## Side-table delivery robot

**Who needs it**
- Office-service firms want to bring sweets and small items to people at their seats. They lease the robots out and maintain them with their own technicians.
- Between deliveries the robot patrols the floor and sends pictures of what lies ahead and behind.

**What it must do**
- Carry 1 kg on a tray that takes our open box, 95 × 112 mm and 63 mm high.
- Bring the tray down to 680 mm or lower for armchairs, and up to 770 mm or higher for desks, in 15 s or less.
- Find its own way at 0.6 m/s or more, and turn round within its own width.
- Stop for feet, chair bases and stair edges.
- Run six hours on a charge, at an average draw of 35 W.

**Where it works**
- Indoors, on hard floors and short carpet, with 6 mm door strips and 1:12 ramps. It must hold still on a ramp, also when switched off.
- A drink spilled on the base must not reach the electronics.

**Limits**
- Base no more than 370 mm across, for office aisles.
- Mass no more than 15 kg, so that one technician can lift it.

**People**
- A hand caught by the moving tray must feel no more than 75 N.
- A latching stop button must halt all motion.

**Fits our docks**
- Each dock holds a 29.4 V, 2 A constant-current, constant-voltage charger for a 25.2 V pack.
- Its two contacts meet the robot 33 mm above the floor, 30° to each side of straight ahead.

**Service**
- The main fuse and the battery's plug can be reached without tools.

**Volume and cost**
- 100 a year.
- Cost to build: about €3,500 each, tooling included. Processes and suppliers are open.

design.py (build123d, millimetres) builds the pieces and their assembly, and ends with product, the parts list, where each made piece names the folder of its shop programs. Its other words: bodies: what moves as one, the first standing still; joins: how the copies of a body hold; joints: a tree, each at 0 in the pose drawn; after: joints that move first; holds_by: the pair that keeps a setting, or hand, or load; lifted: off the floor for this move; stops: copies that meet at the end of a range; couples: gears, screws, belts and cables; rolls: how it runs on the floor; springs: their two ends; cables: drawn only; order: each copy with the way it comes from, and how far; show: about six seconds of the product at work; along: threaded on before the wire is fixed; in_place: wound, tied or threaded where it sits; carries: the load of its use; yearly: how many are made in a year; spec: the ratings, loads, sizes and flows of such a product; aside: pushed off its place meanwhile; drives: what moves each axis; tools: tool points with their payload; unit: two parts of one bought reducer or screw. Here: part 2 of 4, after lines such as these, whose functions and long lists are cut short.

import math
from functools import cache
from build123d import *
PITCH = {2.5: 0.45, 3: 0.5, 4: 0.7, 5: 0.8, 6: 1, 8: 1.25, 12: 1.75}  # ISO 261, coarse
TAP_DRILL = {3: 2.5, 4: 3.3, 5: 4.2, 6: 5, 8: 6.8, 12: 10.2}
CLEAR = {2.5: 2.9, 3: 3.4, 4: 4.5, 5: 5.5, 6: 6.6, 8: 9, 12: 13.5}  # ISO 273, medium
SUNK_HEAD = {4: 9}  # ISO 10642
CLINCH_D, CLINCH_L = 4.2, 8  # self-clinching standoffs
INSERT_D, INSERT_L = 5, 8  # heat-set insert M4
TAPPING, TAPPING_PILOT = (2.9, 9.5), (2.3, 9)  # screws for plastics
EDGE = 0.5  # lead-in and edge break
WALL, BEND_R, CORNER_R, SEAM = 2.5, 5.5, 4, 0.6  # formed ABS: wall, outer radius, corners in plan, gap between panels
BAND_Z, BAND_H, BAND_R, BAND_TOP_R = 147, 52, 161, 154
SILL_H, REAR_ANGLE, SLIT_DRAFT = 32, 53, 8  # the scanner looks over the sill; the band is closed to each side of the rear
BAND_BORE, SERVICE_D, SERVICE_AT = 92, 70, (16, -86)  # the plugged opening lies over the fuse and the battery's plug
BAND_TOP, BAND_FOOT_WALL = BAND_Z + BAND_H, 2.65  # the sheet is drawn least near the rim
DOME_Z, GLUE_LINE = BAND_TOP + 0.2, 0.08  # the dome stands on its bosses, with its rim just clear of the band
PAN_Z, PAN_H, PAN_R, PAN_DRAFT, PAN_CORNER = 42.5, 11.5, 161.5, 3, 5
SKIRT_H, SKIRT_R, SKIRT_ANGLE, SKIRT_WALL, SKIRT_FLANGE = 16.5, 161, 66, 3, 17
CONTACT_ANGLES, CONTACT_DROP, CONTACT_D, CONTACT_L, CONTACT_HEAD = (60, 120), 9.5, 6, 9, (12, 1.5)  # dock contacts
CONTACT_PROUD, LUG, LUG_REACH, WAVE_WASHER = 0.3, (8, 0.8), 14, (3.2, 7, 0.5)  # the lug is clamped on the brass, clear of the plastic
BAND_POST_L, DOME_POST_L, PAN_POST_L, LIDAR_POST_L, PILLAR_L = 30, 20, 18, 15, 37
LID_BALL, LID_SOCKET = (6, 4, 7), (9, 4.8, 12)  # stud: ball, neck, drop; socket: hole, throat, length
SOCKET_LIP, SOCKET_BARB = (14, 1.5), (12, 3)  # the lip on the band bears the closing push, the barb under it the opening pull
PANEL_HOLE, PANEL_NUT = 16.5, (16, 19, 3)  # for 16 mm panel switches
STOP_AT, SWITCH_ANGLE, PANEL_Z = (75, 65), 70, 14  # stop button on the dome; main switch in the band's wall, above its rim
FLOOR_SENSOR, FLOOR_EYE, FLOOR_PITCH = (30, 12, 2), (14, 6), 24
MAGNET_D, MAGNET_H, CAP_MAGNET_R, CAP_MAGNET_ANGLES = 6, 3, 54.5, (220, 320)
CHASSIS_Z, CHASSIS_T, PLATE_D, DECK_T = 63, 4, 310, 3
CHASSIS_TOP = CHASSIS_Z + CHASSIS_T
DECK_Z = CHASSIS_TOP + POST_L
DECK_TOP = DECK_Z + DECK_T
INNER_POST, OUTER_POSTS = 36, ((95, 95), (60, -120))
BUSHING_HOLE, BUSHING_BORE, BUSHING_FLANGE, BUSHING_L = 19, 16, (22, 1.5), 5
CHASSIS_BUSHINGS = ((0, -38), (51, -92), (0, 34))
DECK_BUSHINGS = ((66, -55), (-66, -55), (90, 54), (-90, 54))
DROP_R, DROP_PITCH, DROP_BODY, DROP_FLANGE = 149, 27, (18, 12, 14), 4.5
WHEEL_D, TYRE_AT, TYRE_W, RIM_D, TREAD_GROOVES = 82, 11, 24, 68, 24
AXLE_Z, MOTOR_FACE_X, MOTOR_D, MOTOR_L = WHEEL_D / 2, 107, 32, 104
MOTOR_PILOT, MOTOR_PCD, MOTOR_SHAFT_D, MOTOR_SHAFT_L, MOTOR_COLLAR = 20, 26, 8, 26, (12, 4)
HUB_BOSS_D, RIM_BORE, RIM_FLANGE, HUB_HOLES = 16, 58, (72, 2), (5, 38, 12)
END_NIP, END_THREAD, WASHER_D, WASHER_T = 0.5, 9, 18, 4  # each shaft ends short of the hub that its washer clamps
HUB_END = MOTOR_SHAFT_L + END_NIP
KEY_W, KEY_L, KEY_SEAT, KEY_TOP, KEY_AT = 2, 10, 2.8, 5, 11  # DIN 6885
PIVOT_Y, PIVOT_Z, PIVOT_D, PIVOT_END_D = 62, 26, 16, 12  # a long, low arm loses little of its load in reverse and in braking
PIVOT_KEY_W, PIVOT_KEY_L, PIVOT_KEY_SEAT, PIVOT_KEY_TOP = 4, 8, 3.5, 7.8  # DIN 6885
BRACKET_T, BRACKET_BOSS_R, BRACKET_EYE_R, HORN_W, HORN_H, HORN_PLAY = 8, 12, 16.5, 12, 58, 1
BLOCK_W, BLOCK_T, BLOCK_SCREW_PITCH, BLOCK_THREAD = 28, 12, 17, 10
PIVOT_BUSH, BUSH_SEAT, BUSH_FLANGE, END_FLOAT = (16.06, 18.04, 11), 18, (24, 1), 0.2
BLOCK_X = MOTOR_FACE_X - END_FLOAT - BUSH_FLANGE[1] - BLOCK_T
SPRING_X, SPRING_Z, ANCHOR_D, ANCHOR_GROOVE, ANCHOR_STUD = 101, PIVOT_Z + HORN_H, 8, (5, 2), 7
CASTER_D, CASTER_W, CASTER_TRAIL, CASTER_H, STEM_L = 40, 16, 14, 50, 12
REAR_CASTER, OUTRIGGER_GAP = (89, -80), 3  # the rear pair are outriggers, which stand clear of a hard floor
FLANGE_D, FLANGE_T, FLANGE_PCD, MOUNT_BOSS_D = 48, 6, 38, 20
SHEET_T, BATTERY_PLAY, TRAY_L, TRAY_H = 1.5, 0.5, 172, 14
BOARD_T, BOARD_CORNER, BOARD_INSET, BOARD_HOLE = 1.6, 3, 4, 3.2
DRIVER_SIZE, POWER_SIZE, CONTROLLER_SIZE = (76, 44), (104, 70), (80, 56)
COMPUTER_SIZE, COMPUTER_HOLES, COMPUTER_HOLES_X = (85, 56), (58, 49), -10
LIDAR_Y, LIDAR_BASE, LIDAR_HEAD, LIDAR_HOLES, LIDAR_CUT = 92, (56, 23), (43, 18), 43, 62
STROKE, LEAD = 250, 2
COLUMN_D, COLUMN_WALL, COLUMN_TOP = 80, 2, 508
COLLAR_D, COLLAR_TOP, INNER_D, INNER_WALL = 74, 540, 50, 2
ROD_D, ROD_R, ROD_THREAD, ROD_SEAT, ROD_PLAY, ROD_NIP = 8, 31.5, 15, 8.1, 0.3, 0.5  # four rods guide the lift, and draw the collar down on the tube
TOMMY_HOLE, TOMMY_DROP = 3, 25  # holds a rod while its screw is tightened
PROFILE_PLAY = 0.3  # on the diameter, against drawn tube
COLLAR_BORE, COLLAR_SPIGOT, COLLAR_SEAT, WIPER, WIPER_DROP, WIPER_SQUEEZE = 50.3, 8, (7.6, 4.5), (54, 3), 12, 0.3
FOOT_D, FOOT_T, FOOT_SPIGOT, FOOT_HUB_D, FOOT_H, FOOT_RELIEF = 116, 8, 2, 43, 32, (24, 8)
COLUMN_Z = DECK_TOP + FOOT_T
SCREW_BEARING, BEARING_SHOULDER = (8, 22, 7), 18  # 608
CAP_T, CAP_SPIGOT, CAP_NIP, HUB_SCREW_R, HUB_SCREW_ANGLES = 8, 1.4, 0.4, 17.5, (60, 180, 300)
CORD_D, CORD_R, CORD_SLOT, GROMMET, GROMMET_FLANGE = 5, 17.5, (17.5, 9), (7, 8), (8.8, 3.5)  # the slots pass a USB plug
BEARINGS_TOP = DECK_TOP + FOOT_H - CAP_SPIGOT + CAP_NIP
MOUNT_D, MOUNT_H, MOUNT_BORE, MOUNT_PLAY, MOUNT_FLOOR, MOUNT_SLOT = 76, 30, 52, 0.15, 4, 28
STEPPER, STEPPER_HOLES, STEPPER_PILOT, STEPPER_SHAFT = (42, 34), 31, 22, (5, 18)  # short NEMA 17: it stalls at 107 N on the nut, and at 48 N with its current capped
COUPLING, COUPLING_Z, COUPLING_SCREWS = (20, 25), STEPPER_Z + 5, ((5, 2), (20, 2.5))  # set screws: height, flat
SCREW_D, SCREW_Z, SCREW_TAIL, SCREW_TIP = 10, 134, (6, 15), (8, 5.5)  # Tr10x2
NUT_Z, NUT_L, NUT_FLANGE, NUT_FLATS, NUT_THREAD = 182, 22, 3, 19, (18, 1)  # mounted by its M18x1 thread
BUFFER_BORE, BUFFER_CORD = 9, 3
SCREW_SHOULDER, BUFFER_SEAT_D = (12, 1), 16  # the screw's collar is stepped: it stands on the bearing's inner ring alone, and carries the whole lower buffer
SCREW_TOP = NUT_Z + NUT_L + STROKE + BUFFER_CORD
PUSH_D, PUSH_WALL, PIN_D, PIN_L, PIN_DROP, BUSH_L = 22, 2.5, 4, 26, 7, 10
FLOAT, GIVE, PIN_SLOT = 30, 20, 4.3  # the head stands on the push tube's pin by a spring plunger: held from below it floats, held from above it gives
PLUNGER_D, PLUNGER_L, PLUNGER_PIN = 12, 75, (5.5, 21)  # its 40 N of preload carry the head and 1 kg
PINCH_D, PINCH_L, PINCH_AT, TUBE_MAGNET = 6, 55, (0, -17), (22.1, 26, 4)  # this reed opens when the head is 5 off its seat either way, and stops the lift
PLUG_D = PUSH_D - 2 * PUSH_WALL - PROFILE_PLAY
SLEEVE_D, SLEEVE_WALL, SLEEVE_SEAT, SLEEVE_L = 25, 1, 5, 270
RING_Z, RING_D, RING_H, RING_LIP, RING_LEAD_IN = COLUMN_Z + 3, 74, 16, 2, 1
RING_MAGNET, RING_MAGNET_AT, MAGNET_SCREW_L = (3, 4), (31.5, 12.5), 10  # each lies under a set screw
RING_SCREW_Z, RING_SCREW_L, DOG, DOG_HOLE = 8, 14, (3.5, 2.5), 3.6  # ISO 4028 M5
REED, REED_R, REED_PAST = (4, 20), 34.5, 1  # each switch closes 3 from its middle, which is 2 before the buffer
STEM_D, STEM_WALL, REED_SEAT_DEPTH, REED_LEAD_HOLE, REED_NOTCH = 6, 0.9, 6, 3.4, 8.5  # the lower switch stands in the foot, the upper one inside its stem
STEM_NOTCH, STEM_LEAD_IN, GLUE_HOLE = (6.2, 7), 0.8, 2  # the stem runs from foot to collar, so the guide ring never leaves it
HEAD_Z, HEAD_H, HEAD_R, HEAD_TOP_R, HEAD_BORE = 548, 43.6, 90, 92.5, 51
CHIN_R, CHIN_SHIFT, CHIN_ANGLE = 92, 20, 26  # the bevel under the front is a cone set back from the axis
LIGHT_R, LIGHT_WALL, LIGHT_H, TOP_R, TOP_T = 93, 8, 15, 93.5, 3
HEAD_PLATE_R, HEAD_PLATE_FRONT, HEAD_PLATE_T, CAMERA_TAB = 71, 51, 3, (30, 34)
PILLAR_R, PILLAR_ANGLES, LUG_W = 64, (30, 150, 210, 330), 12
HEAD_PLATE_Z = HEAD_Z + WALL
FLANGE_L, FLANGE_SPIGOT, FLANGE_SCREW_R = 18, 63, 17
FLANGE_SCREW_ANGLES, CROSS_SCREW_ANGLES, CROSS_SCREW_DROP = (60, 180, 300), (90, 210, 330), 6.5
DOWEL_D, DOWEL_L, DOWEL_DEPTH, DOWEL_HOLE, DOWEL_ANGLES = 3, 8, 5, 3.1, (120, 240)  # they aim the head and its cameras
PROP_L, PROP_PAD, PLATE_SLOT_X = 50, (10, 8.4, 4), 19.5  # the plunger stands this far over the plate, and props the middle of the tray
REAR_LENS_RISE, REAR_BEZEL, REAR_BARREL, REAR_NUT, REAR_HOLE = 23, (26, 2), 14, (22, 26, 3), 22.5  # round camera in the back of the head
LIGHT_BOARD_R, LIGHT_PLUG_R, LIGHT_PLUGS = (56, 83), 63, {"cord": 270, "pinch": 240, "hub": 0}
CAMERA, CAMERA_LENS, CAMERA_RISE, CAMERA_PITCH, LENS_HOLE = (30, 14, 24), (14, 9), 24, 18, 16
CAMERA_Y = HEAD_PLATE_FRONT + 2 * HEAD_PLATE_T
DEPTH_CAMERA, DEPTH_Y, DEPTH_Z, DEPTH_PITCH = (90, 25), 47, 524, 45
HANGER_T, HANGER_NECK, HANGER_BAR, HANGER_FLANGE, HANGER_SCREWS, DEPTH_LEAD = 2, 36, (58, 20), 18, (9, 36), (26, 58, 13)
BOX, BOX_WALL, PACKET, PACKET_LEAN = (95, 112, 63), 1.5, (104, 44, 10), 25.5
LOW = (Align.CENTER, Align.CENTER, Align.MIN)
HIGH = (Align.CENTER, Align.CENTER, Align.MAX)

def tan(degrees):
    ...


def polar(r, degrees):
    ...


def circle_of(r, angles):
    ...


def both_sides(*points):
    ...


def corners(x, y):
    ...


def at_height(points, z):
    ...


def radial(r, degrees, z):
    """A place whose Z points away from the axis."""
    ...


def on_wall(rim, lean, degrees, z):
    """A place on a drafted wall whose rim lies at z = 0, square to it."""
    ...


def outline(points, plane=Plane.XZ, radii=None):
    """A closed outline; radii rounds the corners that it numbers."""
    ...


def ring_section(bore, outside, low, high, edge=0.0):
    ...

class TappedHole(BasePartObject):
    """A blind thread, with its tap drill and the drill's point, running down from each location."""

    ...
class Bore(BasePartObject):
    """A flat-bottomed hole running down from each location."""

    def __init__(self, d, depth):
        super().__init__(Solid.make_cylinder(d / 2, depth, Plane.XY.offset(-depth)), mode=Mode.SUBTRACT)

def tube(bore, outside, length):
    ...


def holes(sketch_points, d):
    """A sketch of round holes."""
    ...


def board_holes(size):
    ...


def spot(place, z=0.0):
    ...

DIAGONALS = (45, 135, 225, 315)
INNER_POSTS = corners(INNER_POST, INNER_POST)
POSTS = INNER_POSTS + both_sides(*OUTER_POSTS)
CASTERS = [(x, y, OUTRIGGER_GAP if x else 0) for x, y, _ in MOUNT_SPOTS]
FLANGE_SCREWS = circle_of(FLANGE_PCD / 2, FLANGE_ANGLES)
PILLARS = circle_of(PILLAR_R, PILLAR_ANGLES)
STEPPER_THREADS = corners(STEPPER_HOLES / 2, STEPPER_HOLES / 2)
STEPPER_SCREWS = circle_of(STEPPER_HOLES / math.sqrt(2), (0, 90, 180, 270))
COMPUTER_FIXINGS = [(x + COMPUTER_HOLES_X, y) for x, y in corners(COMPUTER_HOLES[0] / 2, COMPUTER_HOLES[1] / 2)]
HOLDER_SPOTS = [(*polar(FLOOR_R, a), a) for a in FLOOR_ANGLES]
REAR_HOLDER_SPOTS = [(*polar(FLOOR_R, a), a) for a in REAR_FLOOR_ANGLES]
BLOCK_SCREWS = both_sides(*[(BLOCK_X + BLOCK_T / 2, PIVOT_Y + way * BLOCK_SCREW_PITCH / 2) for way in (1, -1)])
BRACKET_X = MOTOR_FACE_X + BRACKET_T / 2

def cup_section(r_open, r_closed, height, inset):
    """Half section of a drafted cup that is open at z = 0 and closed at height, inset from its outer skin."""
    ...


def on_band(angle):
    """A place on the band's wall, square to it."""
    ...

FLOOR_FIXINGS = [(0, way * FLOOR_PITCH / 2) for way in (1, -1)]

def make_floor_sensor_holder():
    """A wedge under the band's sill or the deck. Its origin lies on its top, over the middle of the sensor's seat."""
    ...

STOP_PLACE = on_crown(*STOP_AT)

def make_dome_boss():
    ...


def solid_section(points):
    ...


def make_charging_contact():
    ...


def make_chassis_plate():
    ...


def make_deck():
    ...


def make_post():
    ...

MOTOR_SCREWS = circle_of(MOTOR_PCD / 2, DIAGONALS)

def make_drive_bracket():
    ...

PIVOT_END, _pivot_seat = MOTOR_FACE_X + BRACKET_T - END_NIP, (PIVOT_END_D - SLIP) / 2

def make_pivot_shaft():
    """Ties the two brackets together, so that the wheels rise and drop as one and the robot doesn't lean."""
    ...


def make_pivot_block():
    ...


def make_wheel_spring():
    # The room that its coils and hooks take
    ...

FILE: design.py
BOSS_AT, WEB_END, RIM_L, _hub_bore = MOTOR_COLLAR[1] - TYRE_AT, HUB_END - TYRE_AT, TYRE_W + RIM_FLANGE[1], MOTOR_SHAFT_D / 2
RIM_OUTLINE = [(HUB_BOSS_D / 2 - EDGE, BOSS_AT), (HUB_BOSS_D / 2, BOSS_AT + EDGE), (HUB_BOSS_D / 2, 0), (RIM_D / 2 - 1, 0), (RIM_D / 2, 1), (RIM_D / 2, TYRE_W), (RIM_FLANGE[0] / 2, TYRE_W),
               (RIM_FLANGE[0] / 2, RIM_L - EDGE), (RIM_FLANGE[0] / 2 - EDGE, RIM_L)]
HUB_BORE = [(_hub_bore + EDGE, BOSS_AT), (_hub_bore, BOSS_AT + EDGE), (_hub_bore, WEB_END), (RIM_BORE / 2, WEB_END), (RIM_BORE / 2, RIM_L)]
HUB_HOLE_SPOTS = circle_of(HUB_HOLES[1] / 2, [180 + k * 360 / HUB_HOLES[0] for k in range(HUB_HOLES[0])])


def make_wheel_hub():
    """Keyed straight on the gearmotor's shaft, whose own bearings carry it."""
    with BuildPart() as hub:
        revolve(outline(RIM_OUTLINE + HUB_BORE[::-1]), Axis.Z)
        extrude(holes(HUB_HOLE_SPOTS, HUB_HOLES[2]), RIM_L, mode=Mode.SUBTRACT)
        Box(KEY_TOP, KEY_W, 2 * RIM_L, align=(Align.MIN, Align.CENTER, Align.CENTER), mode=Mode.SUBTRACT)
    return hub.part


def make_tyre():
    with BuildPart() as tyre:
        revolve(outline([(RIM_D / 2, 0), (WHEEL_D / 2, 0), (WHEEL_D / 2, TYRE_W), (RIM_D / 2, TYRE_W)], radii={1: 3, 2: 3}), Axis.Z)
        with BuildSketch():
            with PolarLocations(WHEEL_D / 2, TREAD_GROOVES, 180 / TREAD_GROOVES):
                Circle(1.2)
        extrude(amount=TYRE_W, mode=Mode.SUBTRACT)
    return tyre.part


def make_end_washer():
    with BuildPart() as washer:
        revolve(ring_section(0, WASHER_D, 0, WASHER_T, EDGE), Axis.Z)
        with Locations((0, 0, WASHER_T)):
            CounterSinkHole(CLEAR[4] / 2, SUNK_HEAD[4] / 2, counter_sink_angle=90)
    return washer.part


# ================================================================ casters
MOUNT_L = CHASSIS_Z - CASTER_H
OUTRIGGER_L = MOUNT_L - OUTRIGGER_GAP


def mount_outline(length):
    boss, rim, under = MOUNT_BOSS_D / 2, FLANGE_D / 2, length - FLANGE_T
    return [(boss - EDGE, 0), (boss, EDGE), (boss, under), (rim - EDGE, under), (rim, under + EDGE), (rim, length)]


def caster_mount(length):
    with BuildPart() as mount:
        revolve(solid_section(mount_outline(length)), Axis.Z)
        extrude(holes([(0, 0)], 8), length, mode=Mode.SUBTRACT)
        extrude(holes(FLANGE_SCREWS, CLEAR[4]), length, mode=Mode.SUBTRACT)
    return mount.part


def make_caster_mount():
    return caster_mount(MOUNT_L)


def make_outrigger_mount():
    return caster_mount(OUTRIGGER_L)


# ================================================================ column
RODS = circle_of(ROD_R, DIAGONALS)
REED_SPOTS = both_sides((REED_R, 0))  # lower switch, upper switch
COLUMN_L = COLUMN_TOP - COLUMN_Z
ROD_L, SPIGOT_D = COLUMN_L - ROD_NIP, COLUMN_D - 2 * COLUMN_WALL - PROFILE_PLAY


def make_outer_column():
    return tube(COLUMN_D - 2 * COLUMN_WALL, COLUMN_D, COLUMN_L)


def make_guide_rod():
    with BuildPart() as rod:
        revolve(ring_section(0, ROD_D, 0, ROD_L, EDGE), Axis.Z)
        with Locations(Pos(0, 0, ROD_L), Rot(180, 0, 0)):
            TappedHole(4, ROD_THREAD)
        with Locations(radial(ROD_D / 2, 0, ROD_L - TOMMY_DROP)):
            Bore(TOMMY_HOLE, ROD_D)
    return rod.part


COLLAR_L = COLLAR_TOP - COLUMN_TOP
COLLAR_OUTLINE = [(SPIGOT_D / 2 - EDGE, -COLLAR_SPIGOT), (SPIGOT_D / 2, EDGE - COLLAR_SPIGOT), (SPIGOT_D / 2, 0), (COLUMN_D / 2, 0), (COLUMN_D / 2, 2), (COLLAR_D / 2, 3),
                  (COLLAR_D / 2, COLLAR_L - 1), (COLLAR_D / 2 - 1, COLLAR_L)]
COLLAR_INSIDE = [(COLLAR_BORE / 2 + EDGE, -COLLAR_SPIGOT), (COLLAR_BORE / 2, EDGE - COLLAR_SPIGOT), (COLLAR_BORE / 2, COLLAR_L)]
WIPER_AT, STEM_MOUTH = COLLAR_L - WIPER_DROP, STEM_NOTCH[0] + 2 * STEM_LEAD_IN


def stem_notch():
    """Open toward the outer column, whose wall closes it."""
    with BuildSketch() as sketch:
        with Locations((-COLUMN_D / 2, 0)):
            SlotCenterToCenter(COLUMN_D - 2 * REED_R, STEM_NOTCH[0])
    return sketch.sketch


def make_collar():
    with BuildPart() as collar:
        revolve(outline(COLLAR_OUTLINE + COLLAR_INSIDE[::-1]), Axis.Z)
        revolve(ring_section(0, WIPER[0], WIPER_AT, WIPER_AT + WIPER[1]), Axis.Z, mode=Mode.SUBTRACT)
        with Locations(*at_height(RODS, COLLAR_L)):
            Bore(CLEAR[4], COLLAR_L)
            Bore(*COLLAR_SEAT)
        extrude(holes(RODS, ROD_SEAT), -COLLAR_SPIGOT, mode=Mode.SUBTRACT)
        extrude(Pos(0, 0, -COLLAR_SPIGOT) * stem_notch(), STEM_NOTCH[1], mode=Mode.SUBTRACT)
        with Locations((-REED_R, 0, -COLLAR_SPIGOT)):
            Cone(STEM_MOUTH / 2, 0, STEM_MOUTH / 2, align=LOW, mode=Mode.SUBTRACT)
    return collar.part


def make_wiper():
    """Soft felt, lightly squeezed: the head comes down through it by its own weight."""
    return tube(INNER_D - 2 * WIPER_SQUEEZE, *WIPER)


SEAT_FLOOR = BEARINGS_TOP - 2 * SCREW_BEARING[2] - DECK_TOP
_register = (MOUNT_BORE - MOUNT_PLAY) / 2
FOOT_OUTLINE = [(_register - EDGE, -FOOT_SPIGOT), (_register, EDGE - FOOT_SPIGOT), (_register, 0), (FOOT_D / 2, 0), (FOOT_D / 2, FOOT_T - EDGE), (FOOT_D / 2 - EDGE, FOOT_T),
                (SPIGOT_D / 2, FOOT_T), (SPIGOT_D / 2, FOOT_T + FOOT_SPIGOT - EDGE), (SPIGOT_D / 2 - EDGE, FOOT_T + FOOT_SPIGOT), (FOOT_HUB_D / 2, FOOT_T + FOOT_SPIGOT),
                (FOOT_HUB_D / 2, FOOT_H - EDGE), (FOOT_HUB_D / 2 - EDGE, FOOT_H)]
FOOT_BORE = [(FOOT_RELIEF[0] / 2, -FOOT_SPIGOT), (FOOT_RELIEF[0] / 2, FOOT_RELIEF[1]), (BEARING_SHOULDER / 2, FOOT_RELIEF[1]), (BEARING_SHOULDER / 2, SEAT_FLOOR),
             (SCREW_BEARING[1] / 2, SEAT_FLOOR), (SCREW_BEARING[1] / 2, FOOT_H - EDGE), (SCREW_BEARING[1] / 2 + EDGE, FOOT_H)]
HUB_SCREWS, HUB_THREAD = circle_of(HUB_SCREW_R, HUB_SCREW_ANGLES), 9
FOOT_HOLES = {CLEAR[5]: INNER_POSTS, CLEAR[4]: RODS, REED_LEAD_HOLE: REED_SPOTS}
FOOT_SEATS = [(ROD_SEAT, FOOT_SPIGOT, RODS), (REED[0] + 0.2, REED_SEAT_DEPTH, REED_SPOTS[:1]), (STEM_D + 0.1, REED_SEAT_DEPTH, REED_SPOTS[1:])]


def cord_slot():
    with BuildSketch() as sketch:
        with Locations((CORD_R + (CORD_SLOT[0] - CORD_SLOT[1]) / 2, 0)):
            SlotOverall(*CORD_SLOT)
    return sketch.sketch


def cord_keyhole():
    """The cord goes in from the side, and its slit grommet is pushed in round it."""
    with BuildSketch() as sketch:
        with Locations((CORD_R, 0)):
            Circle(GROMMET[0] / 2)
            Rectangle(2 * CORD_D, CORD_D, align=(Align.MIN, Align.CENTER))
    return sketch.sketch


def make_column_foot():
    with BuildPart() as foot:
        revolve(outline(FOOT_OUTLINE + FOOT_BORE[::-1]), Axis.Z)
        for d, points in FOOT_HOLES.items():
            extrude(holes(points, d), FOOT_H, both=True, mode=Mode.SUBTRACT)
        for d, depth, points in FOOT_SEATS:
            with Locations(*at_height(points, FOOT_T + FOOT_SPIGOT)):
                Bore(d, depth)
        extrude(cord_slot(), FOOT_H, both=True, mode=Mode.SUBTRACT)
        with Locations(*at_height(HUB_SCREWS, FOOT_H)):
            TappedHole(3, HUB_THREAD)
    return foot.part


_cap_pilot = (SCREW_BEARING[1] - 0.1) / 2
CAP_OUTLINE = [(_cap_pilot - 0.3, -CAP_SPIGOT), (_cap_pilot, 0.3 - CAP_SPIGOT), (_cap_pilot, 0), (FOOT_HUB_D / 2, 0), (FOOT_HUB_D / 2, CAP_T - EDGE), (FOOT_HUB_D / 2 - EDGE, CAP_T)]
CAP_INSIDE = [(BEARING_SHOULDER / 2, -CAP_SPIGOT), (BEARING_SHOULDER / 2, CAP_T - SLEEVE_SEAT), (SLEEVE_D / 2 + 0.1, CAP_T - SLEEVE_SEAT), (SLEEVE_D / 2 + 0.1, CAP_T)]


def make_bearing_cap():
    with BuildPart() as cap:
        revolve(outline(CAP_OUTLINE + CAP_INSIDE[::-1]), Axis.Z)
        extrude(holes(HUB_SCREWS, CLEAR[3]), CAP_T, mode=Mode.SUBTRACT)
        extrude(cord_keyhole(), CAP_T, mode=Mode.SUBTRACT)
    return cap.part


MOTOR_MOUNT_OUTLINE = [(MOUNT_D / 2 - EDGE, 0), (MOUNT_D / 2, EDGE), (MOUNT_D / 2, MOUNT_H)]
MOTOR_MOUNT_BORE = [(STEPPER_PILOT / 2, 0), (STEPPER_PILOT / 2, MOUNT_FLOOR), (MOUNT_BORE / 2, MOUNT_FLOOR), (MOUNT_BORE / 2, MOUNT_H)]
MOUNT_SILL = MOUNT_FLOOR + 1


def make_motor_mount():
    with BuildPart() as mount:
        revolve(outline(MOTOR_MOUNT_OUTLINE + MOTOR_MOUNT_BORE[::-1]), Axis.Z)
        with Locations((0, 0, MOUNT_SILL)):  # window for the coupling's key and the cables
            Box(MOUNT_D, MOUNT_SLOT, MOUNT_H, align=LOW, mode=Mode.SUBTRACT)
        extrude(holes(RODS, CLEAR[4]), MOUNT_H, mode=Mode.SUBTRACT)
        extrude(holes(STEPPER_SCREWS, CLEAR[3]), MOUNT_FLOOR, mode=Mode.SUBTRACT)
    return mount.part


def make_cable_sleeve():
    return tube(SLEEVE_D - 2 * SLEEVE_WALL, SLEEVE_D, SLEEVE_L)


def make_steady_bush():
    with BuildPart() as bush:
        revolve(ring_section(CLEAR[4], PLUG_D, 0, BUSH_L, EDGE), Axis.Z)
        Cylinder(SCREW_TIP[0] / 2, SCREW_TIP[1], align=LOW, mode=Mode.SUBTRACT)
    return bush.part


PUSH_Z, INNER_Z = NUT_Z + NUT_FLANGE, RING_Z + RING_LIP
PUSH_L, INNER_L = HEAD_PLATE_Z - FLANGE_L - GIVE - PUSH_Z, HEAD_PLATE_Z - INNER_Z
PUSH_THREAD = NUT_L - NUT_FLANGE + 2 * NUT_THREAD[1]


def make_push_tube():
    with BuildPart() as push:
        revolve(ring_section(PUSH_D - 2 * PUSH_WALL, PUSH_D, 0, PUSH_L), Axis.Z)
        Cylinder(NUT_THREAD[0] / 2, PUSH_THREAD, align=LOW, mode=Mode.SUBTRACT)
        with Locations(radial(PUSH_D / 2, 90, PUSH_L - PIN_DROP)):
            Bore(PIN_D, PUSH_D)
    return push.part


RING_SCREW_ANGLES = (90, 270)


def make_inner_tube():
    with BuildPart() as inner:
        revolve(ring_section(INNER_D - 2 * INNER_WALL, INNER_D, 0, INNER_L), Axis.Z)
        with Locations(*[radial(INNER_D / 2, a, RING_SCREW_Z - RING_LIP) for a in RING_SCREW_ANGLES]):
            Bore(DOG_HOLE, 2 * INNER_WALL)
        with Locations(*[radial(INNER_D / 2, a, INNER_L - CROSS_SCREW_DROP) for a in CROSS_SCREW_ANGLES]):
            Bore(CLEAR[3], 2 * INNER_WALL)
    return inner.part


RING_BORE, RING_MAGNETS = INNER_D + 0.1, circle_of(RING_MAGNET_AT[0], (RING_MAGNET_AT[1], 180 + RING_MAGNET_AT[1]))
MAGNET_DEPTH, MAGNET_THREAD = MAGNET_SCREW_L + RING_MAGNET[1], MAGNET_SCREW_L + 1.5
RING_MAGNET_Z, REED_SEAT_Z = RING_Z + RING_H - MAGNET_DEPTH, COLUMN_Z + FOOT_SPIGOT - REED_SEAT_DEPTH
REED_Z = [REED_SEAT_Z, RING_MAGNET_Z + RING_MAGNET[1] / 2 + STROKE + REED_PAST - REED[1] / 2]
SWITCH_STEM_L, GLUE_HOLE_AT = COLUMN_TOP - COLLAR_SPIGOT + REED_SEAT_DEPTH - REED_SEAT_Z, REED_Z[1] + REED[1] - REED_SEAT_Z


def make_switch_stem():
    """The upper switch is pushed in until its tip shows in the hole, and is glued through it."""
    with BuildPart() as stem:
        revolve(ring_section(STEM_D - 2 * STEM_WALL, STEM_D, 0, SWITCH_STEM_L), Axis.Z)
        with Locations(radial(STEM_D / 2, 180, GLUE_HOLE_AT)):
            Bore(GLUE_HOLE, STEM_D / 2)
    return stem.part


def ring_outline():
    """Four notches run on the rods, which keep the head from turning; two pass the switches."""
    with BuildSketch() as sketch:
        Circle(RING_D / 2)
        with PolarLocations(COLUMN_D / 2, 4, 45):
            SlotCenterToCenter(COLUMN_D - 2 * ROD_R, ROD_D + ROD_PLAY, mode=Mode.SUBTRACT)
        with PolarLocations(COLUMN_D / 2, 2):
            SlotCenterToCenter(COLUMN_D - 2 * REED_R, REED_NOTCH, mode=Mode.SUBTRACT)
    return sketch.sketch


def make_guide_ring():
    r = INNER_D / 2 - INNER_WALL
    with BuildPart() as ring:
        extrude(ring_outline(), RING_H)
        revolve(solid_section([(r + RING_LEAD_IN, 0), (r, RING_LEAD_IN), (r, RING_LIP), (RING_BORE / 2, RING_LIP), (RING_BORE / 2, RING_H)]), Axis.Z, mode=Mode.SUBTRACT)
        with Locations(*at_height(RING_MAGNETS, RING_H)):
            Bore(TAP_DRILL[4], MAGNET_DEPTH)
            Bore(4, MAGNET_THREAD)
        with Locations(*[radial(RING_D / 2, a, RING_SCREW_Z) for a in RING_SCREW_ANGLES]):
            Bore(5, RING_D / 2 - INNER_D / 2 + 1)
    return ring.part


_plug = (INNER_D - 2 * INNER_WALL - PROFILE_PLAY) / 2
FLANGE_OUTLINE = [(PLUG_D / 2 - EDGE, -FLANGE_SPIGOT), (PLUG_D / 2, EDGE - FLANGE_SPIGOT), (PLUG_D / 2, 0), (_plug - EDGE, 0), (_plug, EDGE), (_plug, FLANGE_L - EDGE), (_plug - EDGE, FLANGE_L)]
HEAD_SCREWS, HEAD_THREAD, CROSS_THREAD = circle_of(FLANGE_SCREW_R, FLANGE_SCREW_ANGLES), 9.5, 7
DOWELS, PLUNGER_Z = circle_of(FLANGE_SCREW_R, DOWEL_ANGLES), HEAD_PLATE_Z + HEAD_PLATE_T + PROP_L - PLUNGER_L
PLUNGER_THREAD = HEAD_PLATE_Z - PLUNGER_Z + 2 * PITCH[PLUNGER_D]


def pin_slot():
    """Its X is the height above the flange's underside. The pin meets its lower end when the float is used up."""
    play = PIN_SLOT - PIN_D
    with BuildSketch() as sketch:
        with Locations((play - PIN_DROP - (GIVE + FLOAT) / 2, 0)):
            SlotCenterToCenter(GIVE + FLOAT + play, PIN_SLOT)
    return sketch.sketch


def make_head_flange():
    with BuildPart() as flange:
        revolve(solid_section(FLANGE_OUTLINE), Axis.Z)
        with Locations((0, 0, FLANGE_L)):
            Bore(TAP_DRILL[PLUNGER_D], FLANGE_L + FLANGE_SPIGOT)
            Bore(PLUNGER_D, PLUNGER_THREAD)
        extrude(radial(0, 90, 0) * pin_slot(), PUSH_D, both=True, mode=Mode.SUBTRACT)
        extrude(cord_keyhole(), FLANGE_L, mode=Mode.SUBTRACT)
        extrude(holes([PINCH_AT], PINCH_D), FLANGE_L, mode=Mode.SUBTRACT)
        with Locations(*at_height(HEAD_SCREWS, FLANGE_L)):
            TappedHole(4, HEAD_THREAD)
        with Locations(*at_height(DOWELS, FLANGE_L)):
            Bore(DOWEL_D, DOWEL_DEPTH)
            Bore(DOWEL_D - 0.2, DOWEL_DEPTH + 1.5)
        with Locations(*[radial(_plug, a, FLANGE_L - CROSS_SCREW_DROP) for a in CROSS_SCREW_ANGLES]):
            TappedHole(3, CROSS_THREAD)
    return flange.part


# ================================================================ head
def head_body(inset):
    """The cup, with its rim at z = 0."""
    with BuildPart() as body:
        revolve(cup_section(HEAD_TOP_R, HEAD_R, -HEAD_H, inset), Axis.Z)
        revolve(cup_section(CHIN_R + HEAD_H * tan(CHIN_ANGLE), CHIN_R, -HEAD_H, inset).moved(Pos(0, -CHIN_SHIFT)), Axis((0, -CHIN_SHIFT, 0), (0, 0, 1)), mode=Mode.INTERSECT)
    return body.part


HANGER_FIXINGS = both_sides(HANGER_SCREWS)
HOUSING_HOLES = {HEAD_BORE: [(0, 0)], DEPTH_LEAD[2]: [DEPTH_LEAD[:2]], CLEAR[4]: PILLARS, CLEAR[3]: HANGER_FIXINGS}
LENS_Z, HEAD_LEAN = WALL + CAMERA_RISE - HEAD_H, (HEAD_R - HEAD_TOP_R) / HEAD_H
REAR_LENS = on_wall(HEAD_TOP_R, HEAD_LEAN, 270, REAR_LENS_RISE - HEAD_H)


def make_head_housing():
    with BuildPart() as housing:
        add(head_body(0))
        add(head_body(WALL), mode=Mode.SUBTRACT)
        for d, points in HOUSING_HOLES.items():
            extrude(holes(points, d), -HEAD_H, mode=Mode.SUBTRACT)
        with Locations(radial(HEAD_TOP_R, 90, LENS_Z)):
            Bore(LENS_HOLE, HEAD_TOP_R - CAMERA_Y)
        with Locations(REAR_LENS):
            Bore(REAR_HOLE, 2 * WALL)
    return housing.part


def head_plate_base():
    with BuildSketch() as sketch:
        Circle(HEAD_PLATE_R)
        split(bisect_by=Plane.XZ.offset(-HEAD_PLATE_FRONT))
        for d, points in ((4, PILLARS + HEAD_SCREWS), (PLUNGER_D, [(0, 0)]), (PINCH_D, [PINCH_AT])):
            add(holes(points, CLEAR[d]), mode=Mode.SUBTRACT)
        with Locations((PLATE_SLOT_X, 0)):
            SlotOverall(*CORD_SLOT, mode=Mode.SUBTRACT)
    return sketch.sketch


def make_head_plate():
    t, y = HEAD_PLATE_T, CAMERA_Y
    tab = outline([(HEAD_PLATE_FRONT - t, 0), (y, 0), (y, CAMERA_TAB[1]), (y - t, CAMERA_TAB[1]), (y - t, t), (HEAD_PLATE_FRONT - t, t)], Plane.YZ, {1: 2 * t, 4: t})
    with BuildPart() as plate:
        extrude(head_plate_base(), t)
        extrude(tab, CAMERA_TAB[0] / 2, both=True)
        extrude(holes(HANGER_FIXINGS, 3), t, mode=Mode.SUBTRACT)
        extrude(holes(DOWELS, DOWEL_HOLE), t, mode=Mode.SUBTRACT)
        with Locations(*[Pos(x, 0) * radial(y, 90, CAMERA_RISE) for x in (CAMERA_PITCH / 2, -CAMERA_PITCH / 2)]):
            Bore(CLEAR[3], t)
    return plate.part


HANGER_DROP = HEAD_Z - DEPTH_Z


def make_sensor_bracket():
    """Hangs the depth camera under the head. Its origin is the outer corner of the bend."""
    t, low = HANGER_T, -HANGER_DROP
    angle = outline([(-HANGER_FLANGE, 0), (0, 0), (0, low), (-t, low), (-t, -t), (-HANGER_FLANGE, -t)], Plane.YZ, {1: 2 * t, 4: t})
    with BuildPart() as bracket:
        extrude(angle, HANGER_NECK / 2, both=True)
        with BuildSketch(Plane.XZ):
            with Locations((0, low)):
                RectangleRounded(*HANGER_BAR, 5)
                with GridLocations(DEPTH_PITCH, 0, 2, 1):
                    Circle(CLEAR[3] / 2, mode=Mode.SUBTRACT)
        extrude(amount=t)
        with Locations(*[(x, y - DEPTH_Y) for x, y in HANGER_FIXINGS]):
            Bore(CLEAR[3], t)
    return bracket.part


def light_ring_blank():
    inner = LIGHT_R - LIGHT_WALL
    with BuildSketch() as sketch:
        Circle(inner)
        with Locations(*[Location(polar(inner, a), a) for a in PILLAR_ANGLES]):
            SlotCenterToCenter(2 * (inner - PILLAR_R), LUG_W, mode=Mode.SUBTRACT)
        fillet([v for v in sketch.vertices() if abs(math.hypot(v.X, v.Y) - inner) < 0.01 and abs(v.Y) > 1], 3)
    with BuildSketch() as ring:
        Circle(LIGHT_R)
        add(sketch.sketch, mode=Mode.SUBTRACT)
    return ring.sketch


def make_light_ring():
    with BuildPart() as ring:
        extrude(light_ring_blank(), LIGHT_H)
        extrude(holes(PILLARS, 4), LIGHT_H, mode=Mode.SUBTRACT)
    return ring.part


def make_tray_top():
    with BuildPart() as top:
        Cylinder(TOP_R, TOP_T, align=LOW)
    return top.part


# ================================================================ boards
def bare_board(size):
    with BuildPart() as board:
        with BuildSketch():
            RectangleRounded(*size, BOARD_CORNER)
            add(holes(board_holes(size), BOARD_HOLE), mode=Mode.SUBTRACT)
        extrude(amount=BOARD_T)
    return board.part


def make_driver_board():
    return bare_board(DRIVER_SIZE)


def make_power_board():
    return bare_board(POWER_SIZE)


def make_controller_board():
    return bare_board(CONTROLLER_SIZE)

def make_light_board():
    with BuildPart() as board:
        with BuildSketch():
            Circle(LIGHT_BOARD_R[1])
            Circle(LIGHT_BOARD_R[0], mode=Mode.SUBTRACT)
            add(holes(PILLARS, 4.3), mode=Mode.SUBTRACT)
        extrude(amount=BOARD_T)
    return board.part


# ================================================================ bought parts
HEADS = {"cap": {2.5: (4.5, 2.5), 3: (5.5, 3), 4: (7, 4), 5: (8.5, 5)}, "button": {3: (5.7, 1.65), 4: (7.6, 2.2)}, "tapping": {2.9: (5.5, 2.4)}}
HEX_KEY = {"cap": {2.5: 2, 3: 2.5, 4: 3, 5: 4}, "button": {3: 2, 4: 2.5}, "sunk": {4: 2.5}, "tapping": {2.9: 2}, "set": {4: 2}, "dog": {5: 2.5}}


@cache
def make_screw(kind, d, length):
    r, tip = d / 2, 0.1 * d
    shank = [(r - tip, -length), (r, tip - length)]
    if kind == "set":
        head = [(r, 0)]
    elif kind == "dog":
        shank, head = [(DOG[0] / 2, -length), (DOG[0] / 2, DOG[1] - length), (r, DOG[1] - length)], [(r, 0)]
    elif kind == "sunk":
        head = [(r, r - SUNK_HEAD[d] / 2), (SUNK_HEAD[d] / 2, 0)]
    else:
        across, high = HEADS[kind][d]
        crown = [(across / 2, 0.9 * high), (0.45 * across, high)] if kind == "cap" else [(across / 2, 0.15 * high), (0.4 * across, 0.6 * high), (0.22 * across, high)]
        head = [(r, 0), (across / 2, 0), *crown]
    with BuildPart() as screw:
        revolve(solid_section(shank + head), Axis.Z)
        with BuildSketch(Plane.XY.offset(head[-1][1])):
            RegularPolygon(HEX_KEY[kind][d] / 2, 6, major_radius=False)
        extrude(amount=-0.4 * d, mode=Mode.SUBTRACT)
    return screw.part


STUD_L, SOCKET_L = {3: 5, 4: 8}, {3: 7, 4: 9}


@cache
def make_hex_standoff(d, length, stud=None):
    with BuildPart() as standoff:
        with BuildSketch():
            RegularPolygon({3: 5.5, 4: 7}[d] / 2, 6, major_radius=False)
        extrude(amount=length)
        Cylinder(d / 2, length + (stud or STUD_L[d]), align=LOW)
        Cylinder(d / 2, SOCKET_L[d], align=LOW, mode=Mode.SUBTRACT)
    return standoff.part


def make_insert():
    with BuildPart() as insert:
        revolve(ring_section(4, INSERT_D, -INSERT_L, 0), Axis.Z)
    return insert.part


def make_pin(d, length, edge):
    with BuildPart() as pin:
        revolve(ring_section(0, d, 0, length, edge), Axis.Z)
    return pin.part


def make_inner_race(size):
    bore, outside, width = size
    return tube(bore, round(bore + 0.32 * (outside - bore), 1), width)


def make_outer_race(size):
    bore, outside, width = size
    with BuildPart() as race:
        revolve(ring_section(round(bore + 0.357 * (outside - bore), 1), outside, 0, width, 0.3), Axis.Z)
    return race.part


def make_nut(d, across_flats, height):
    with BuildPart() as nut:
        with BuildSketch():
            RegularPolygon(across_flats / 2, 6, major_radius=False)
            Circle(d / 2, mode=Mode.SUBTRACT)
        extrude(amount=height)
    return nut.part


def make_gearmotor():
    """Gearhead, motor, and a cap over brake and encoder."""
    with BuildPart() as motor:
        r = MOTOR_D / 2
        seams = [point for z in (-78, -37) for point in ((r, z - 0.5), (r - 0.5, z - 0.5), (r - 0.5, z + 0.5), (r, z + 0.5))]
        revolve(solid_section([(r - 1, -MOTOR_L), (r, 1 - MOTOR_L), *seams, (r, 0), (MOTOR_PILOT / 2, 0), (MOTOR_PILOT / 2, 2)]), Axis.Z)
        with Locations((0, 0, 2)):
            Bore(MOTOR_COLLAR[0] + 0.06, 14)
        with Locations(*MOTOR_SCREWS):
            Bore(3, 6)
    return motor.part


def flatted_shaft(d, inside, length, flat, flat_from):
    with BuildPart() as shaft:
        revolve(ring_section(0, d, -inside, length, 0.3), Axis.Z)
        with Locations((0, flat, flat_from)):
            Box(d, d, length, align=(Align.CENTER, Align.MIN, Align.MIN), mode=Mode.SUBTRACT)
    return shaft.part


def make_gearmotor_shaft():
    r, (collar, shoulder) = MOTOR_SHAFT_D / 2, MOTOR_COLLAR
    with BuildPart() as shaft:
        revolve(solid_section([(collar / 2, -12), (collar / 2, shoulder), (r, shoulder), (r, MOTOR_SHAFT_L - EDGE), (r - EDGE, MOTOR_SHAFT_L)]), Axis.Z)
        with Locations((0, 0, MOTOR_SHAFT_L)):
            Bore(4, END_THREAD)
        with BuildSketch(radial(KEY_SEAT, 90, KEY_AT)):
            SlotOverall(KEY_L, KEY_W)
        extrude(amount=KEY_W, mode=Mode.SUBTRACT)
    return shaft.part


def make_key():
    with BuildPart() as key:
        with BuildSketch():
            SlotOverall(KEY_L, KEY_W)
        extrude(amount=KEY_W)
    return key.part


def make_spring_anchor(groove_at):
    (neck, width), r = ANCHOR_GROOVE, ANCHOR_D / 2
    low, high = groove_at - width / 2, groove_at + width / 2
    with BuildPart() as anchor:
        revolve(solid_section([(2.5, -ANCHOR_STUD), (2.5, 0), (r, 0), (r, low), (neck / 2, low), (neck / 2, high), (r, high), (r, high + 3)]), Axis.Z)
        with BuildSketch(Plane.XY.offset(high + 3)):
            RegularPolygon(1.5, 6, major_radius=False)
        extrude(amount=-2, mode=Mode.SUBTRACT)
    return anchor.part


CROWN = (41, 44)  # underside and top of the caster's fork crown


def make_caster_stem():
    with BuildPart() as stem:
        revolve(solid_section([(7, CROWN[0] - 0.9), (7, CROWN[0] - 0.05), (4, CROWN[0] - 0.05), (4, CROWN[1]), (14, CROWN[1]), (13, CROWN[1] + 2), (4, CROWN[1] + 2),
                               (4, CASTER_H + STEM_L)]), Axis.Z)
        with BuildSketch(Plane.XY.offset(CROWN[1] + 2)):
            RegularPolygon(6.5, 6, major_radius=False)
        extrude(amount=CASTER_H - CROWN[1] - 2)
    return stem.part


def make_caster_fork():
    axle, inside = (-CASTER_TRAIL, CASTER_D / 2), CASTER_W / 2 + 0.5
    cheek = outline([(10, CROWN[0]), (-12, CROWN[0]), (axle[0] - 7, axle[1] - 6), (axle[0] + 4, axle[1] - 6)], Plane.YZ.offset(inside), {2: 4, 3: 4})
    with BuildPart() as fork:
        revolve(ring_section(8.1, 32, *CROWN), Axis.Z)
        extrude(cheek, 2, dir=(1, 0, 0))
        mirror(about=Plane.YZ)
        with Locations((0, *axle)):
            Cylinder(3, 2 * inside + 7, rotation=(0, 90, 0))
    return fork.part


def make_caster_wheel():
    with BuildPart() as wheel:
        revolve(outline([(3.05, -CASTER_W / 2), (CASTER_D / 2, -CASTER_W / 2), (CASTER_D / 2, CASTER_W / 2), (3.05, CASTER_W / 2)], radii={1: 4, 2: 4}), Axis.Z)
    return wheel.part


def make_stepper():
    with BuildPart() as motor:
        with BuildSketch():
            Rectangle(STEPPER[0], STEPPER[0])
            Circle(27, mode=Mode.INTERSECT)
        extrude(amount=-STEPPER[1])
        Cylinder(STEPPER_PILOT / 2, 2, align=LOW)
        with Locations((0, 0, 2)):
            Bore(STEPPER_SHAFT[0] + 0.06, 28)
        with Locations(*STEPPER_THREADS):
            Bore(3, 5)
    return motor.part


def make_stepper_shaft():
    return flatted_shaft(STEPPER_SHAFT[0], 26, STEPPER_SHAFT[1], COUPLING_SCREWS[0][1], 4)


def make_coupling():
    with BuildPart() as coupling:
        revolve(ring_section(STEPPER_SHAFT[0], COUPLING[0], 0, COUPLING[1], EDGE), Axis.Z)
        with Locations((0, 0, COUPLING[1])):
            Bore(SCREW_TAIL[0], COUPLING_Z + COUPLING[1] - SCREW_Z + 1)
        with Locations(*[radial(COUPLING[0] / 2, 180, z) for z, _ in COUPLING_SCREWS]):
            Bore(4, COUPLING[0] / 2)
    return coupling.part


def make_lead_screw():
    """Sold with its nut, a shrunk-on collar and machined ends. Its origin is the collar's face, which stands on the bearings."""
    tail, journal, top = SCREW_Z - BEARINGS_TOP, SCREW_BEARING[0] / 2, SCREW_TOP - BEARINGS_TOP
    (shoulder, step), seat = SCREW_SHOULDER, NUT_Z - BUFFER_CORD - BEARINGS_TOP
    collar = [(journal, 0), (shoulder / 2, 0), (shoulder / 2, step), (BUFFER_SEAT_D / 2, step), (BUFFER_SEAT_D / 2, seat), (SCREW_D / 2, seat)]
    with BuildPart() as screw:
        revolve(solid_section([(SCREW_TAIL[0] / 2, tail), (SCREW_TAIL[0] / 2, tail + SCREW_TAIL[1]), (journal, tail + SCREW_TAIL[1]), *collar,
                               (SCREW_D / 2, top), (SCREW_TIP[0] / 2, top), (SCREW_TIP[0] / 2, top + SCREW_TIP[1])]), Axis.Z)
        with Locations((0, 0, top + SCREW_TIP[1])):
            Bore(4, 9)
        with Locations((-COUPLING_SCREWS[1][1], 0, tail)):
            Box(SCREW_D, SCREW_D, SCREW_TAIL[1] - 4, align=(Align.MAX, Align.CENTER, Align.MIN), mode=Mode.SUBTRACT)
    return screw.part


def make_lead_nut():
    with BuildPart() as nut:
        revolve(ring_section(SCREW_D + 0.1, NUT_THREAD[0], 0, NUT_L, EDGE), Axis.Z)
        revolve(ring_section(SCREW_D + 0.1, PUSH_D, 0, NUT_FLANGE), Axis.Z)
        Box(NUT_FLATS, PUSH_D + 1, NUT_L, align=LOW, mode=Mode.INTERSECT)
    return nut.part


def make_spring_pin():
    """Its slit faces down, away from the plunger."""
    with BuildPart() as pin:
        revolve(ring_section(0.6 * PIN_D, PIN_D, -PIN_L, 0, 0.4), Axis.Z)
        Box(PIN_D, 0.4, PIN_L, align=(Align.MAX, Align.CENTER, Align.MAX), mode=Mode.SUBTRACT)
    return pin.part


PLUNGER_BORE, PLUNGER_ROOM = 9, (3, 7, 69)  # above its nose: the shoulder that the pin's head rests on, and both ends of the spring


def make_plunger_body():
    with BuildPart() as body:
        revolve(ring_section(0, PLUNGER_D, 0, PLUNGER_L, EDGE), Axis.Z)
        revolve(ring_section(0, PLUNGER_BORE, PLUNGER_ROOM[0], PLUNGER_ROOM[2]), Axis.Z, mode=Mode.SUBTRACT)
        Cylinder(PLUNGER_PIN[0] / 2 + 0.05, PLUNGER_ROOM[0], align=LOW, mode=Mode.SUBTRACT)
        with BuildSketch(Plane.XY.offset(PLUNGER_L)):
            RegularPolygon(2.5, 6, major_radius=False)
        extrude(amount=-4, mode=Mode.SUBTRACT)
    return body.part


def make_plunger_pin():
    with BuildPart() as pin:
        revolve(ring_section(0, PLUNGER_PIN[0], -PLUNGER_PIN[1], PLUNGER_ROOM[1], EDGE), Axis.Z)
        revolve(ring_section(0, PLUNGER_BORE - 0.1, *PLUNGER_ROOM[:2]), Axis.Z)
    return pin.part


PINCH_HEAD = (8, 8)  # across flats, height


def make_pinch_switch():
    """Its origin lies under the hexagon; the reed's middle is 11 from the tip."""
    with BuildPart() as switch:
        with BuildSketch():
            RegularPolygon(PINCH_HEAD[0] / 2, 6, major_radius=False, rotation=30)
        extrude(amount=PINCH_HEAD[1])
        revolve(ring_section(0, PINCH_D, -PINCH_L, EDGE, EDGE), Axis.Z)
    return switch.part


def make_buffer():
    with BuildPart() as buffer:
        Torus((BUFFER_BORE + BUFFER_CORD) / 2, BUFFER_CORD / 2)
    return buffer.part


def make_rubber_foot(base, tip, height):
    with BuildPart() as foot:
        Cone(tip / 2, base / 2, height, align=HIGH)
    return foot.part


def make_bushing(bore, outside, length, flange):
    """Its origin lies under the flange."""
    with BuildPart() as bushing:
        revolve(ring_section(bore, outside, -length, 0), Axis.Z)
        revolve(ring_section(bore, flange[0], 0, flange[1]), Axis.Z)
    return bushing.part


def make_service_plug():
    r = SERVICE_D / 2
    with BuildPart() as plug:
        revolve(outline([(0, 0), (r - 2, 0), (r - 2, -5), (r, -5), (r, 0), (r + 3, 0), (r + 3, 1.5), (0, 1.5)]), Axis.Z)
    return plug.part


def make_lid_stud():
    ball, neck, drop = LID_BALL
    with BuildPart() as stud:
        revolve(ring_section(0, neck, -drop, INSERT_L - 1), Axis.Z)
        with Locations((0, 0, -drop)):
            Sphere(ball / 2)
    return stud.part


def make_lid_socket():
    """A grommet whose groove grips the band. Its origin lies on top of the lip."""
    (ball, _, drop), (hole, throat, length), (lip, t), (barb, taper) = LID_BALL, LID_SOCKET, SOCKET_LIP, SOCKET_BARB
    under, mouth = -t - WALL, ball / 2 + EDGE
    section = outline([(mouth, 0), (lip / 2, 0), (lip / 2, -t), (hole / 2, -t), (hole / 2, under), (barb / 2, under), (hole / 2, under - taper), (hole / 2 - EDGE, -length),
                       (throat / 2, -length), (throat / 2, -2)])
    with BuildPart() as socket:
        revolve(section, Axis.Z)
        with Locations((0, 0, -drop)):
            Sphere(ball / 2, mode=Mode.SUBTRACT)
    return socket.part


def make_ring_lug():
    across, t = LUG
    with BuildPart() as lug:
        Cylinder(across / 2, t, align=LOW)
        Box(3, LUG_REACH, t, align=(Align.CENTER, Align.MIN, Align.MIN))
        with Locations((0, LUG_REACH, 1.8)):
            Cylinder(1.7, 5, rotation=(90, 0, 0), align=LOW)
        Cylinder(WAVE_WASHER[0] / 2, t, align=LOW, mode=Mode.SUBTRACT)
    return lug.part


def make_floor_sensor():
    """Looks along +Z from its back."""
    width, height, t = FLOOR_SENSOR
    with BuildPart() as sensor:
        Box(height, width, t, align=LOW)
        Box(height, *FLOOR_EYE, align=LOW)
        extrude(holes(FLOOR_FIXINGS, CLEAR[3]), t, mode=Mode.SUBTRACT)
        with Locations((0, 2, FLOOR_EYE[1]), (0, -2, FLOOR_EYE[1])):
            Bore(2.5, 0.6)
    return sensor.part


def make_block(size, edge=0):
    with BuildPart() as block:
        Box(*size, align=LOW)
        if edge:
            fillet(block.edges(), edge)
    return block.part


def make_drop_sensor():
    with BuildPart() as sensor:
        with BuildSketch():
            SlotCenterToCenter(DROP_PITCH, 8)
            add(holes(both_sides((DROP_PITCH / 2, 0)), CLEAR[3]), mode=Mode.SUBTRACT)
        extrude(amount=-DROP_FLANGE)
        Box(*DROP_BODY, align=HIGH)
        with Locations(*at_height(both_sides((2.5, 0)), 1 - DROP_BODY[2])):
            Bore(3, 1)
    return sensor.part


def make_computer():
    with BuildPart() as computer:
        with BuildSketch():
            RectangleRounded(*COMPUTER_SIZE, BOARD_CORNER)
            add(holes(COMPUTER_FIXINGS, 2.7), mode=Mode.SUBTRACT)
        extrude(amount=BOARD_T)
        with Locations(*[(33, y, BOARD_T) for y in (-18, 0, 18)]):  # USB and Ethernet sockets
            Box(19, 15, 15, align=LOW)
        with Locations((COMPUTER_HOLES_X, 24.5, BOARD_T)):  # pin header
            Box(51, 5, 8.5, align=LOW)
        with Locations((COMPUTER_HOLES_X, -2, BOARD_T)):  # heat sink with its fan
            Box(44, 36, 12, align=LOW)
        with BuildSketch(Plane.XY.offset(BOARD_T + 12)):
            with Locations((COMPUTER_HOLES_X, -2)):
                Circle(14)
                Circle(6, mode=Mode.SUBTRACT)
        extrude(amount=-7, mode=Mode.SUBTRACT)
    return computer.part


def make_lidar():
    with BuildPart() as lidar:
        with BuildSketch():
            RectangleRounded(LIDAR_BASE[0], LIDAR_BASE[0], 8)
        extrude(amount=LIDAR_BASE[1])
        Cylinder(LIDAR_HEAD[0] / 2, LIDAR_BASE[1] + LIDAR_HEAD[1], align=LOW)
        fillet(lidar.edges().group_by(Axis.Z)[-1], 2)
        extrude(holes(corners(LIDAR_HOLES / 2, LIDAR_HOLES / 2), 3), STUD_L[3] + 1, mode=Mode.SUBTRACT)
    return lidar.part


def make_camera():
    """Looks along +Z from its back."""
    with BuildPart() as camera:
        Box(CAMERA[2], CAMERA[0], CAMERA[1], align=LOW)
        Cylinder(CAMERA_LENS[0] / 2, CAMERA[1] + CAMERA_LENS[1], align=LOW)
        extrude(holes([(0, CAMERA_PITCH / 2), (0, -CAMERA_PITCH / 2)], 3), 7, mode=Mode.SUBTRACT)
    return camera.part


def make_rear_camera():
    """Looks along +Z from under its bezel."""
    r, (bezel, high) = REAR_NUT[0] / 2, REAR_BEZEL
    section = outline([(0, -REAR_BARREL), (r, -REAR_BARREL), (r, 0), (bezel / 2, 0), (bezel / 2, high), (r - 1, high), (r - 4, 0), (0, 0)], radii={4: 1})
    with BuildPart() as camera:
        revolve(section, Axis.Z)
        with Locations((0, 0, -5.5)):
            Sphere(7)
    return camera.part


def make_depth_camera():
    """Looks along +Z from its back."""
    with BuildPart() as camera:
        with BuildSketch():
            SlotOverall(*DEPTH_CAMERA, rotation=90)
        extrude(amount=DEPTH_CAMERA[1])
        fillet(camera.edges().group_by(Axis.Z)[-1], 3)
        with Locations(*[(0, y, DEPTH_CAMERA[1]) for y in (-32, -17, 4, 32)]):
            Bore(9, 0.6)
        extrude(holes([(0, DEPTH_PITCH / 2), (0, -DEPTH_PITCH / 2)], 3), 7, mode=Mode.SUBTRACT)
    return camera.part


def make_stop_button():
    with BuildPart() as button:
        revolve(outline([(0, -26), (7, -26), (7, -12), (8, -12), (8, 0), (10, 0), (10, 3), (6, 3), (6, 8), (12, 8), (12, 16), (0, 17)], radii={10: 3}), Axis.Z)
    return button.part


def make_main_switch():
    with BuildPart() as switch:
        revolve(outline([(0, -26), (7, -26), (7, -12), (8, -12), (8, 0), (9.5, 0), (9.5, 1), (6, 2), (6, 1.5), (0, 1.5)]), Axis.Z)
    return switch.part


def make_box():
    with BuildPart() as box:
        with BuildSketch():
            RectangleRounded(*BOX[:2], 5)
        extrude(amount=BOX[2])
        offset(amount=-BOX_WALL, openings=box.faces().sort_by(Axis.Z)[-1])
    return box.part


# ================================================================ places
DOWN = Rot(180, 0, 0)
SIDES = [Plane((side * MOTOR_FACE_X, 0, AXLE_Z), x_dir=(0, side, 0), z_dir=(side, 0, 0)).location for side in (1, -1)]  # right, left
PIVOT = Plane((0, PIVOT_Y, PIVOT_Z), x_dir=(0, 1, 0), z_dir=(1, 0, 0)).location
PIVOT_SIDES = [PIVOT, PIVOT * Rot(0, 180, 0)]  # their Z runs outward from the middle
DRIVER_Z, BOARD_Z = CHASSIS_Z + CLINCH_L, DECK_Z + CLINCH_L
BATTERY_Z, LIDAR_Z = CHASSIS_TOP + SHEET_T, DECK_TOP + LIDAR_POST_L
STOP_SEAT, SWITCH_SEAT = Pos(0, 0, DOME_Z) * STOP_PLACE, Pos(0, 0, BAND_Z) * on_band(SWITCH_ANGLE)
HOLDERS = [spot(place, BAND_Z + SILL_H - WALL) for place in HOLDER_SPOTS] + [spot(place, DECK_Z) for place in REAR_HOLDER_SPOTS]
CONTACT_BACKS = [radial(SKIRT_R - CONTACT_L, a, PAN_Z - CONTACT_DROP) * turn for a, turn in zip(CONTACT_ANGLES, (Rot(0, 180, 0), DOWN))]
BEARINGS_Z = BEARINGS_TOP - 2 * SCREW_BEARING[2]
STACK_H = BOX_WALL + 2 * PACKET[2]
PACKET_FOOT = BOX[0] / 2 - BOX_WALL - (BOX[2] - STACK_H) / tan(PACKET_LEAN)  # one packet leans on the rim
HEAD_FLOOR_Z, PIN_Z, LID_SEAT_Z = HEAD_PLATE_Z + HEAD_PLATE_T, PUSH_Z + PUSH_L - PIN_DROP, BAND_TOP + SOCKET_LIP[1]
REAR_CAMERA_SEAT = Pos(0, 0, HEAD_Z + HEAD_H) * REAR_LENS
CASTER_PLACES, CASTER_AXLE = [Pos(*point) for point in CASTERS], Location((0, -CASTER_TRAIL, CASTER_D / 2), (0, 90, 0))


def down_from(points, z):
    return [Pos(x, y, z) for x, y in points]


def up_from(points, z):
    return [Pos(x, y, z) * DOWN for x, y in points]


def along_axles(*lengths, points=((0, 0),)):
    return [side * Pos(x, y, out) for side in SIDES for out in lengths for x, y in points]


def along_pivot(length):
    return [side * Pos(0, 0, length) for side in PIVOT_SIDES]


if __name__ == "__main__":
    m3, m4, m5 = make_screw("button", 3, 8), make_screw("button", 4, 10), make_screw("cap", 5, 12)
    post, bracket, block, hub, tyre, washer, spring = make_post(), make_drive_bracket(), make_pivot_block(), make_wheel_hub(), make_tyre(), make_end_washer(), make_wheel_spring()
    mount, rod, holder, boss, contact, driver = make_caster_mount(), make_guide_rod(), make_floor_sensor_holder(), make_dome_boss(), make_charging_contact(), make_driver_board()
    gearmotor, output, key, stem, fork, wheel = make_gearmotor(), make_gearmotor_shaft(), make_key(), make_caster_stem(), make_caster_fork(), make_caster_wheel()
    bushing, grommet = make_bushing(BUSHING_BORE, BUSHING_HOLE, BUSHING_L, BUSHING_FLANGE), make_bushing(CORD_D, *GROMMET, GROMMET_FLANGE)
    sensor, clinch, magnet, panel_nut, buffer = make_drop_sensor(), tube(3, CLINCH_D, CLINCH_L), make_pin(MAGNET_D, MAGNET_H, 0.2), make_nut(*PANEL_NUT), make_buffer()
    tapping, shaft_ends = make_screw("tapping", *TAPPING), along_axles(HUB_END) + along_pivot(MOTOR_FACE_X + BRACKET_T)
    screw_bearing_places = [Pos(0, 0, BEARINGS_Z + k * SCREW_BEARING[2]) for k in (1, 0)]
    assembly = Compound(children=[
        Pos(0, 0, CHASSIS_Z) * make_chassis_plate(),  # Chassis plate-1
        Pos(0, 0, DECK_Z) * make_deck(),  # Deck-1
        *[place * post for place in down_from(POSTS, CHASSIS_TOP)],  # Post
        *[place * m5 for place in up_from(POSTS, CHASSIS_Z)],  # Post screw
        *[place * m5 for place in down_from(both_sides(*OUTER_POSTS), DECK_TOP)],  # Deck screw
        *[place * bushing for place in down_from(CHASSIS_BUSHINGS, CHASSIS_TOP) + down_from(DECK_BUSHINGS, DECK_TOP)],  # Cable bushing

        PIVOT * make_pivot_shaft(),  # Pivot shaft-1
        *[place * block for place in along_pivot(BLOCK_X)],  # Pivot block
        *[place * make_bushing(*PIVOT_BUSH, BUSH_FLANGE) for place in along_pivot(BLOCK_X + BLOCK_T)],  # Pivot bush
        *[place * m5 for place in down_from(BLOCK_SCREWS, CHASSIS_TOP)],  # Bracket screw, thread lock
        *[PIVOT * radial(PIVOT_KEY_SEAT, 0, side * (PIVOT_END - PIVOT_KEY_L / 2)) * make_block((PIVOT_KEY_L, PIVOT_KEY_W, PIVOT_KEY_W)) for side in (1, -1)],  # Pivot key
        *[PIVOT * Pos(0, 0, side * BRACKET_X - BRACKET_T / 2) * bracket for side in (1, -1)],  # Drive bracket
        *[place * gearmotor for place in SIDES],  # Wheel gearmotor
        *[place * output for place in SIDES],  # Gearmotor shaft
        *[place * make_screw("button", 3, 12) for place in along_axles(BRACKET_T, points=MOTOR_SCREWS)],  # Gearmotor screw, thread lock
        *[place * radial(KEY_SEAT, 90, KEY_AT) * key for place in SIDES],  # Wheel key
        *[place * Rot(0, 0, 90) * hub for place in along_axles(TYRE_AT)],  # Wheel hub
        *[place * tyre for place in along_axles(TYRE_AT)],  # Tyre
        *[place * washer for place in shaft_ends],  # End washer
        *[place * Pos(0, 0, WASHER_T) * make_screw("sunk", 4, 12) for place in shaft_ends],  # End screw, thread lock
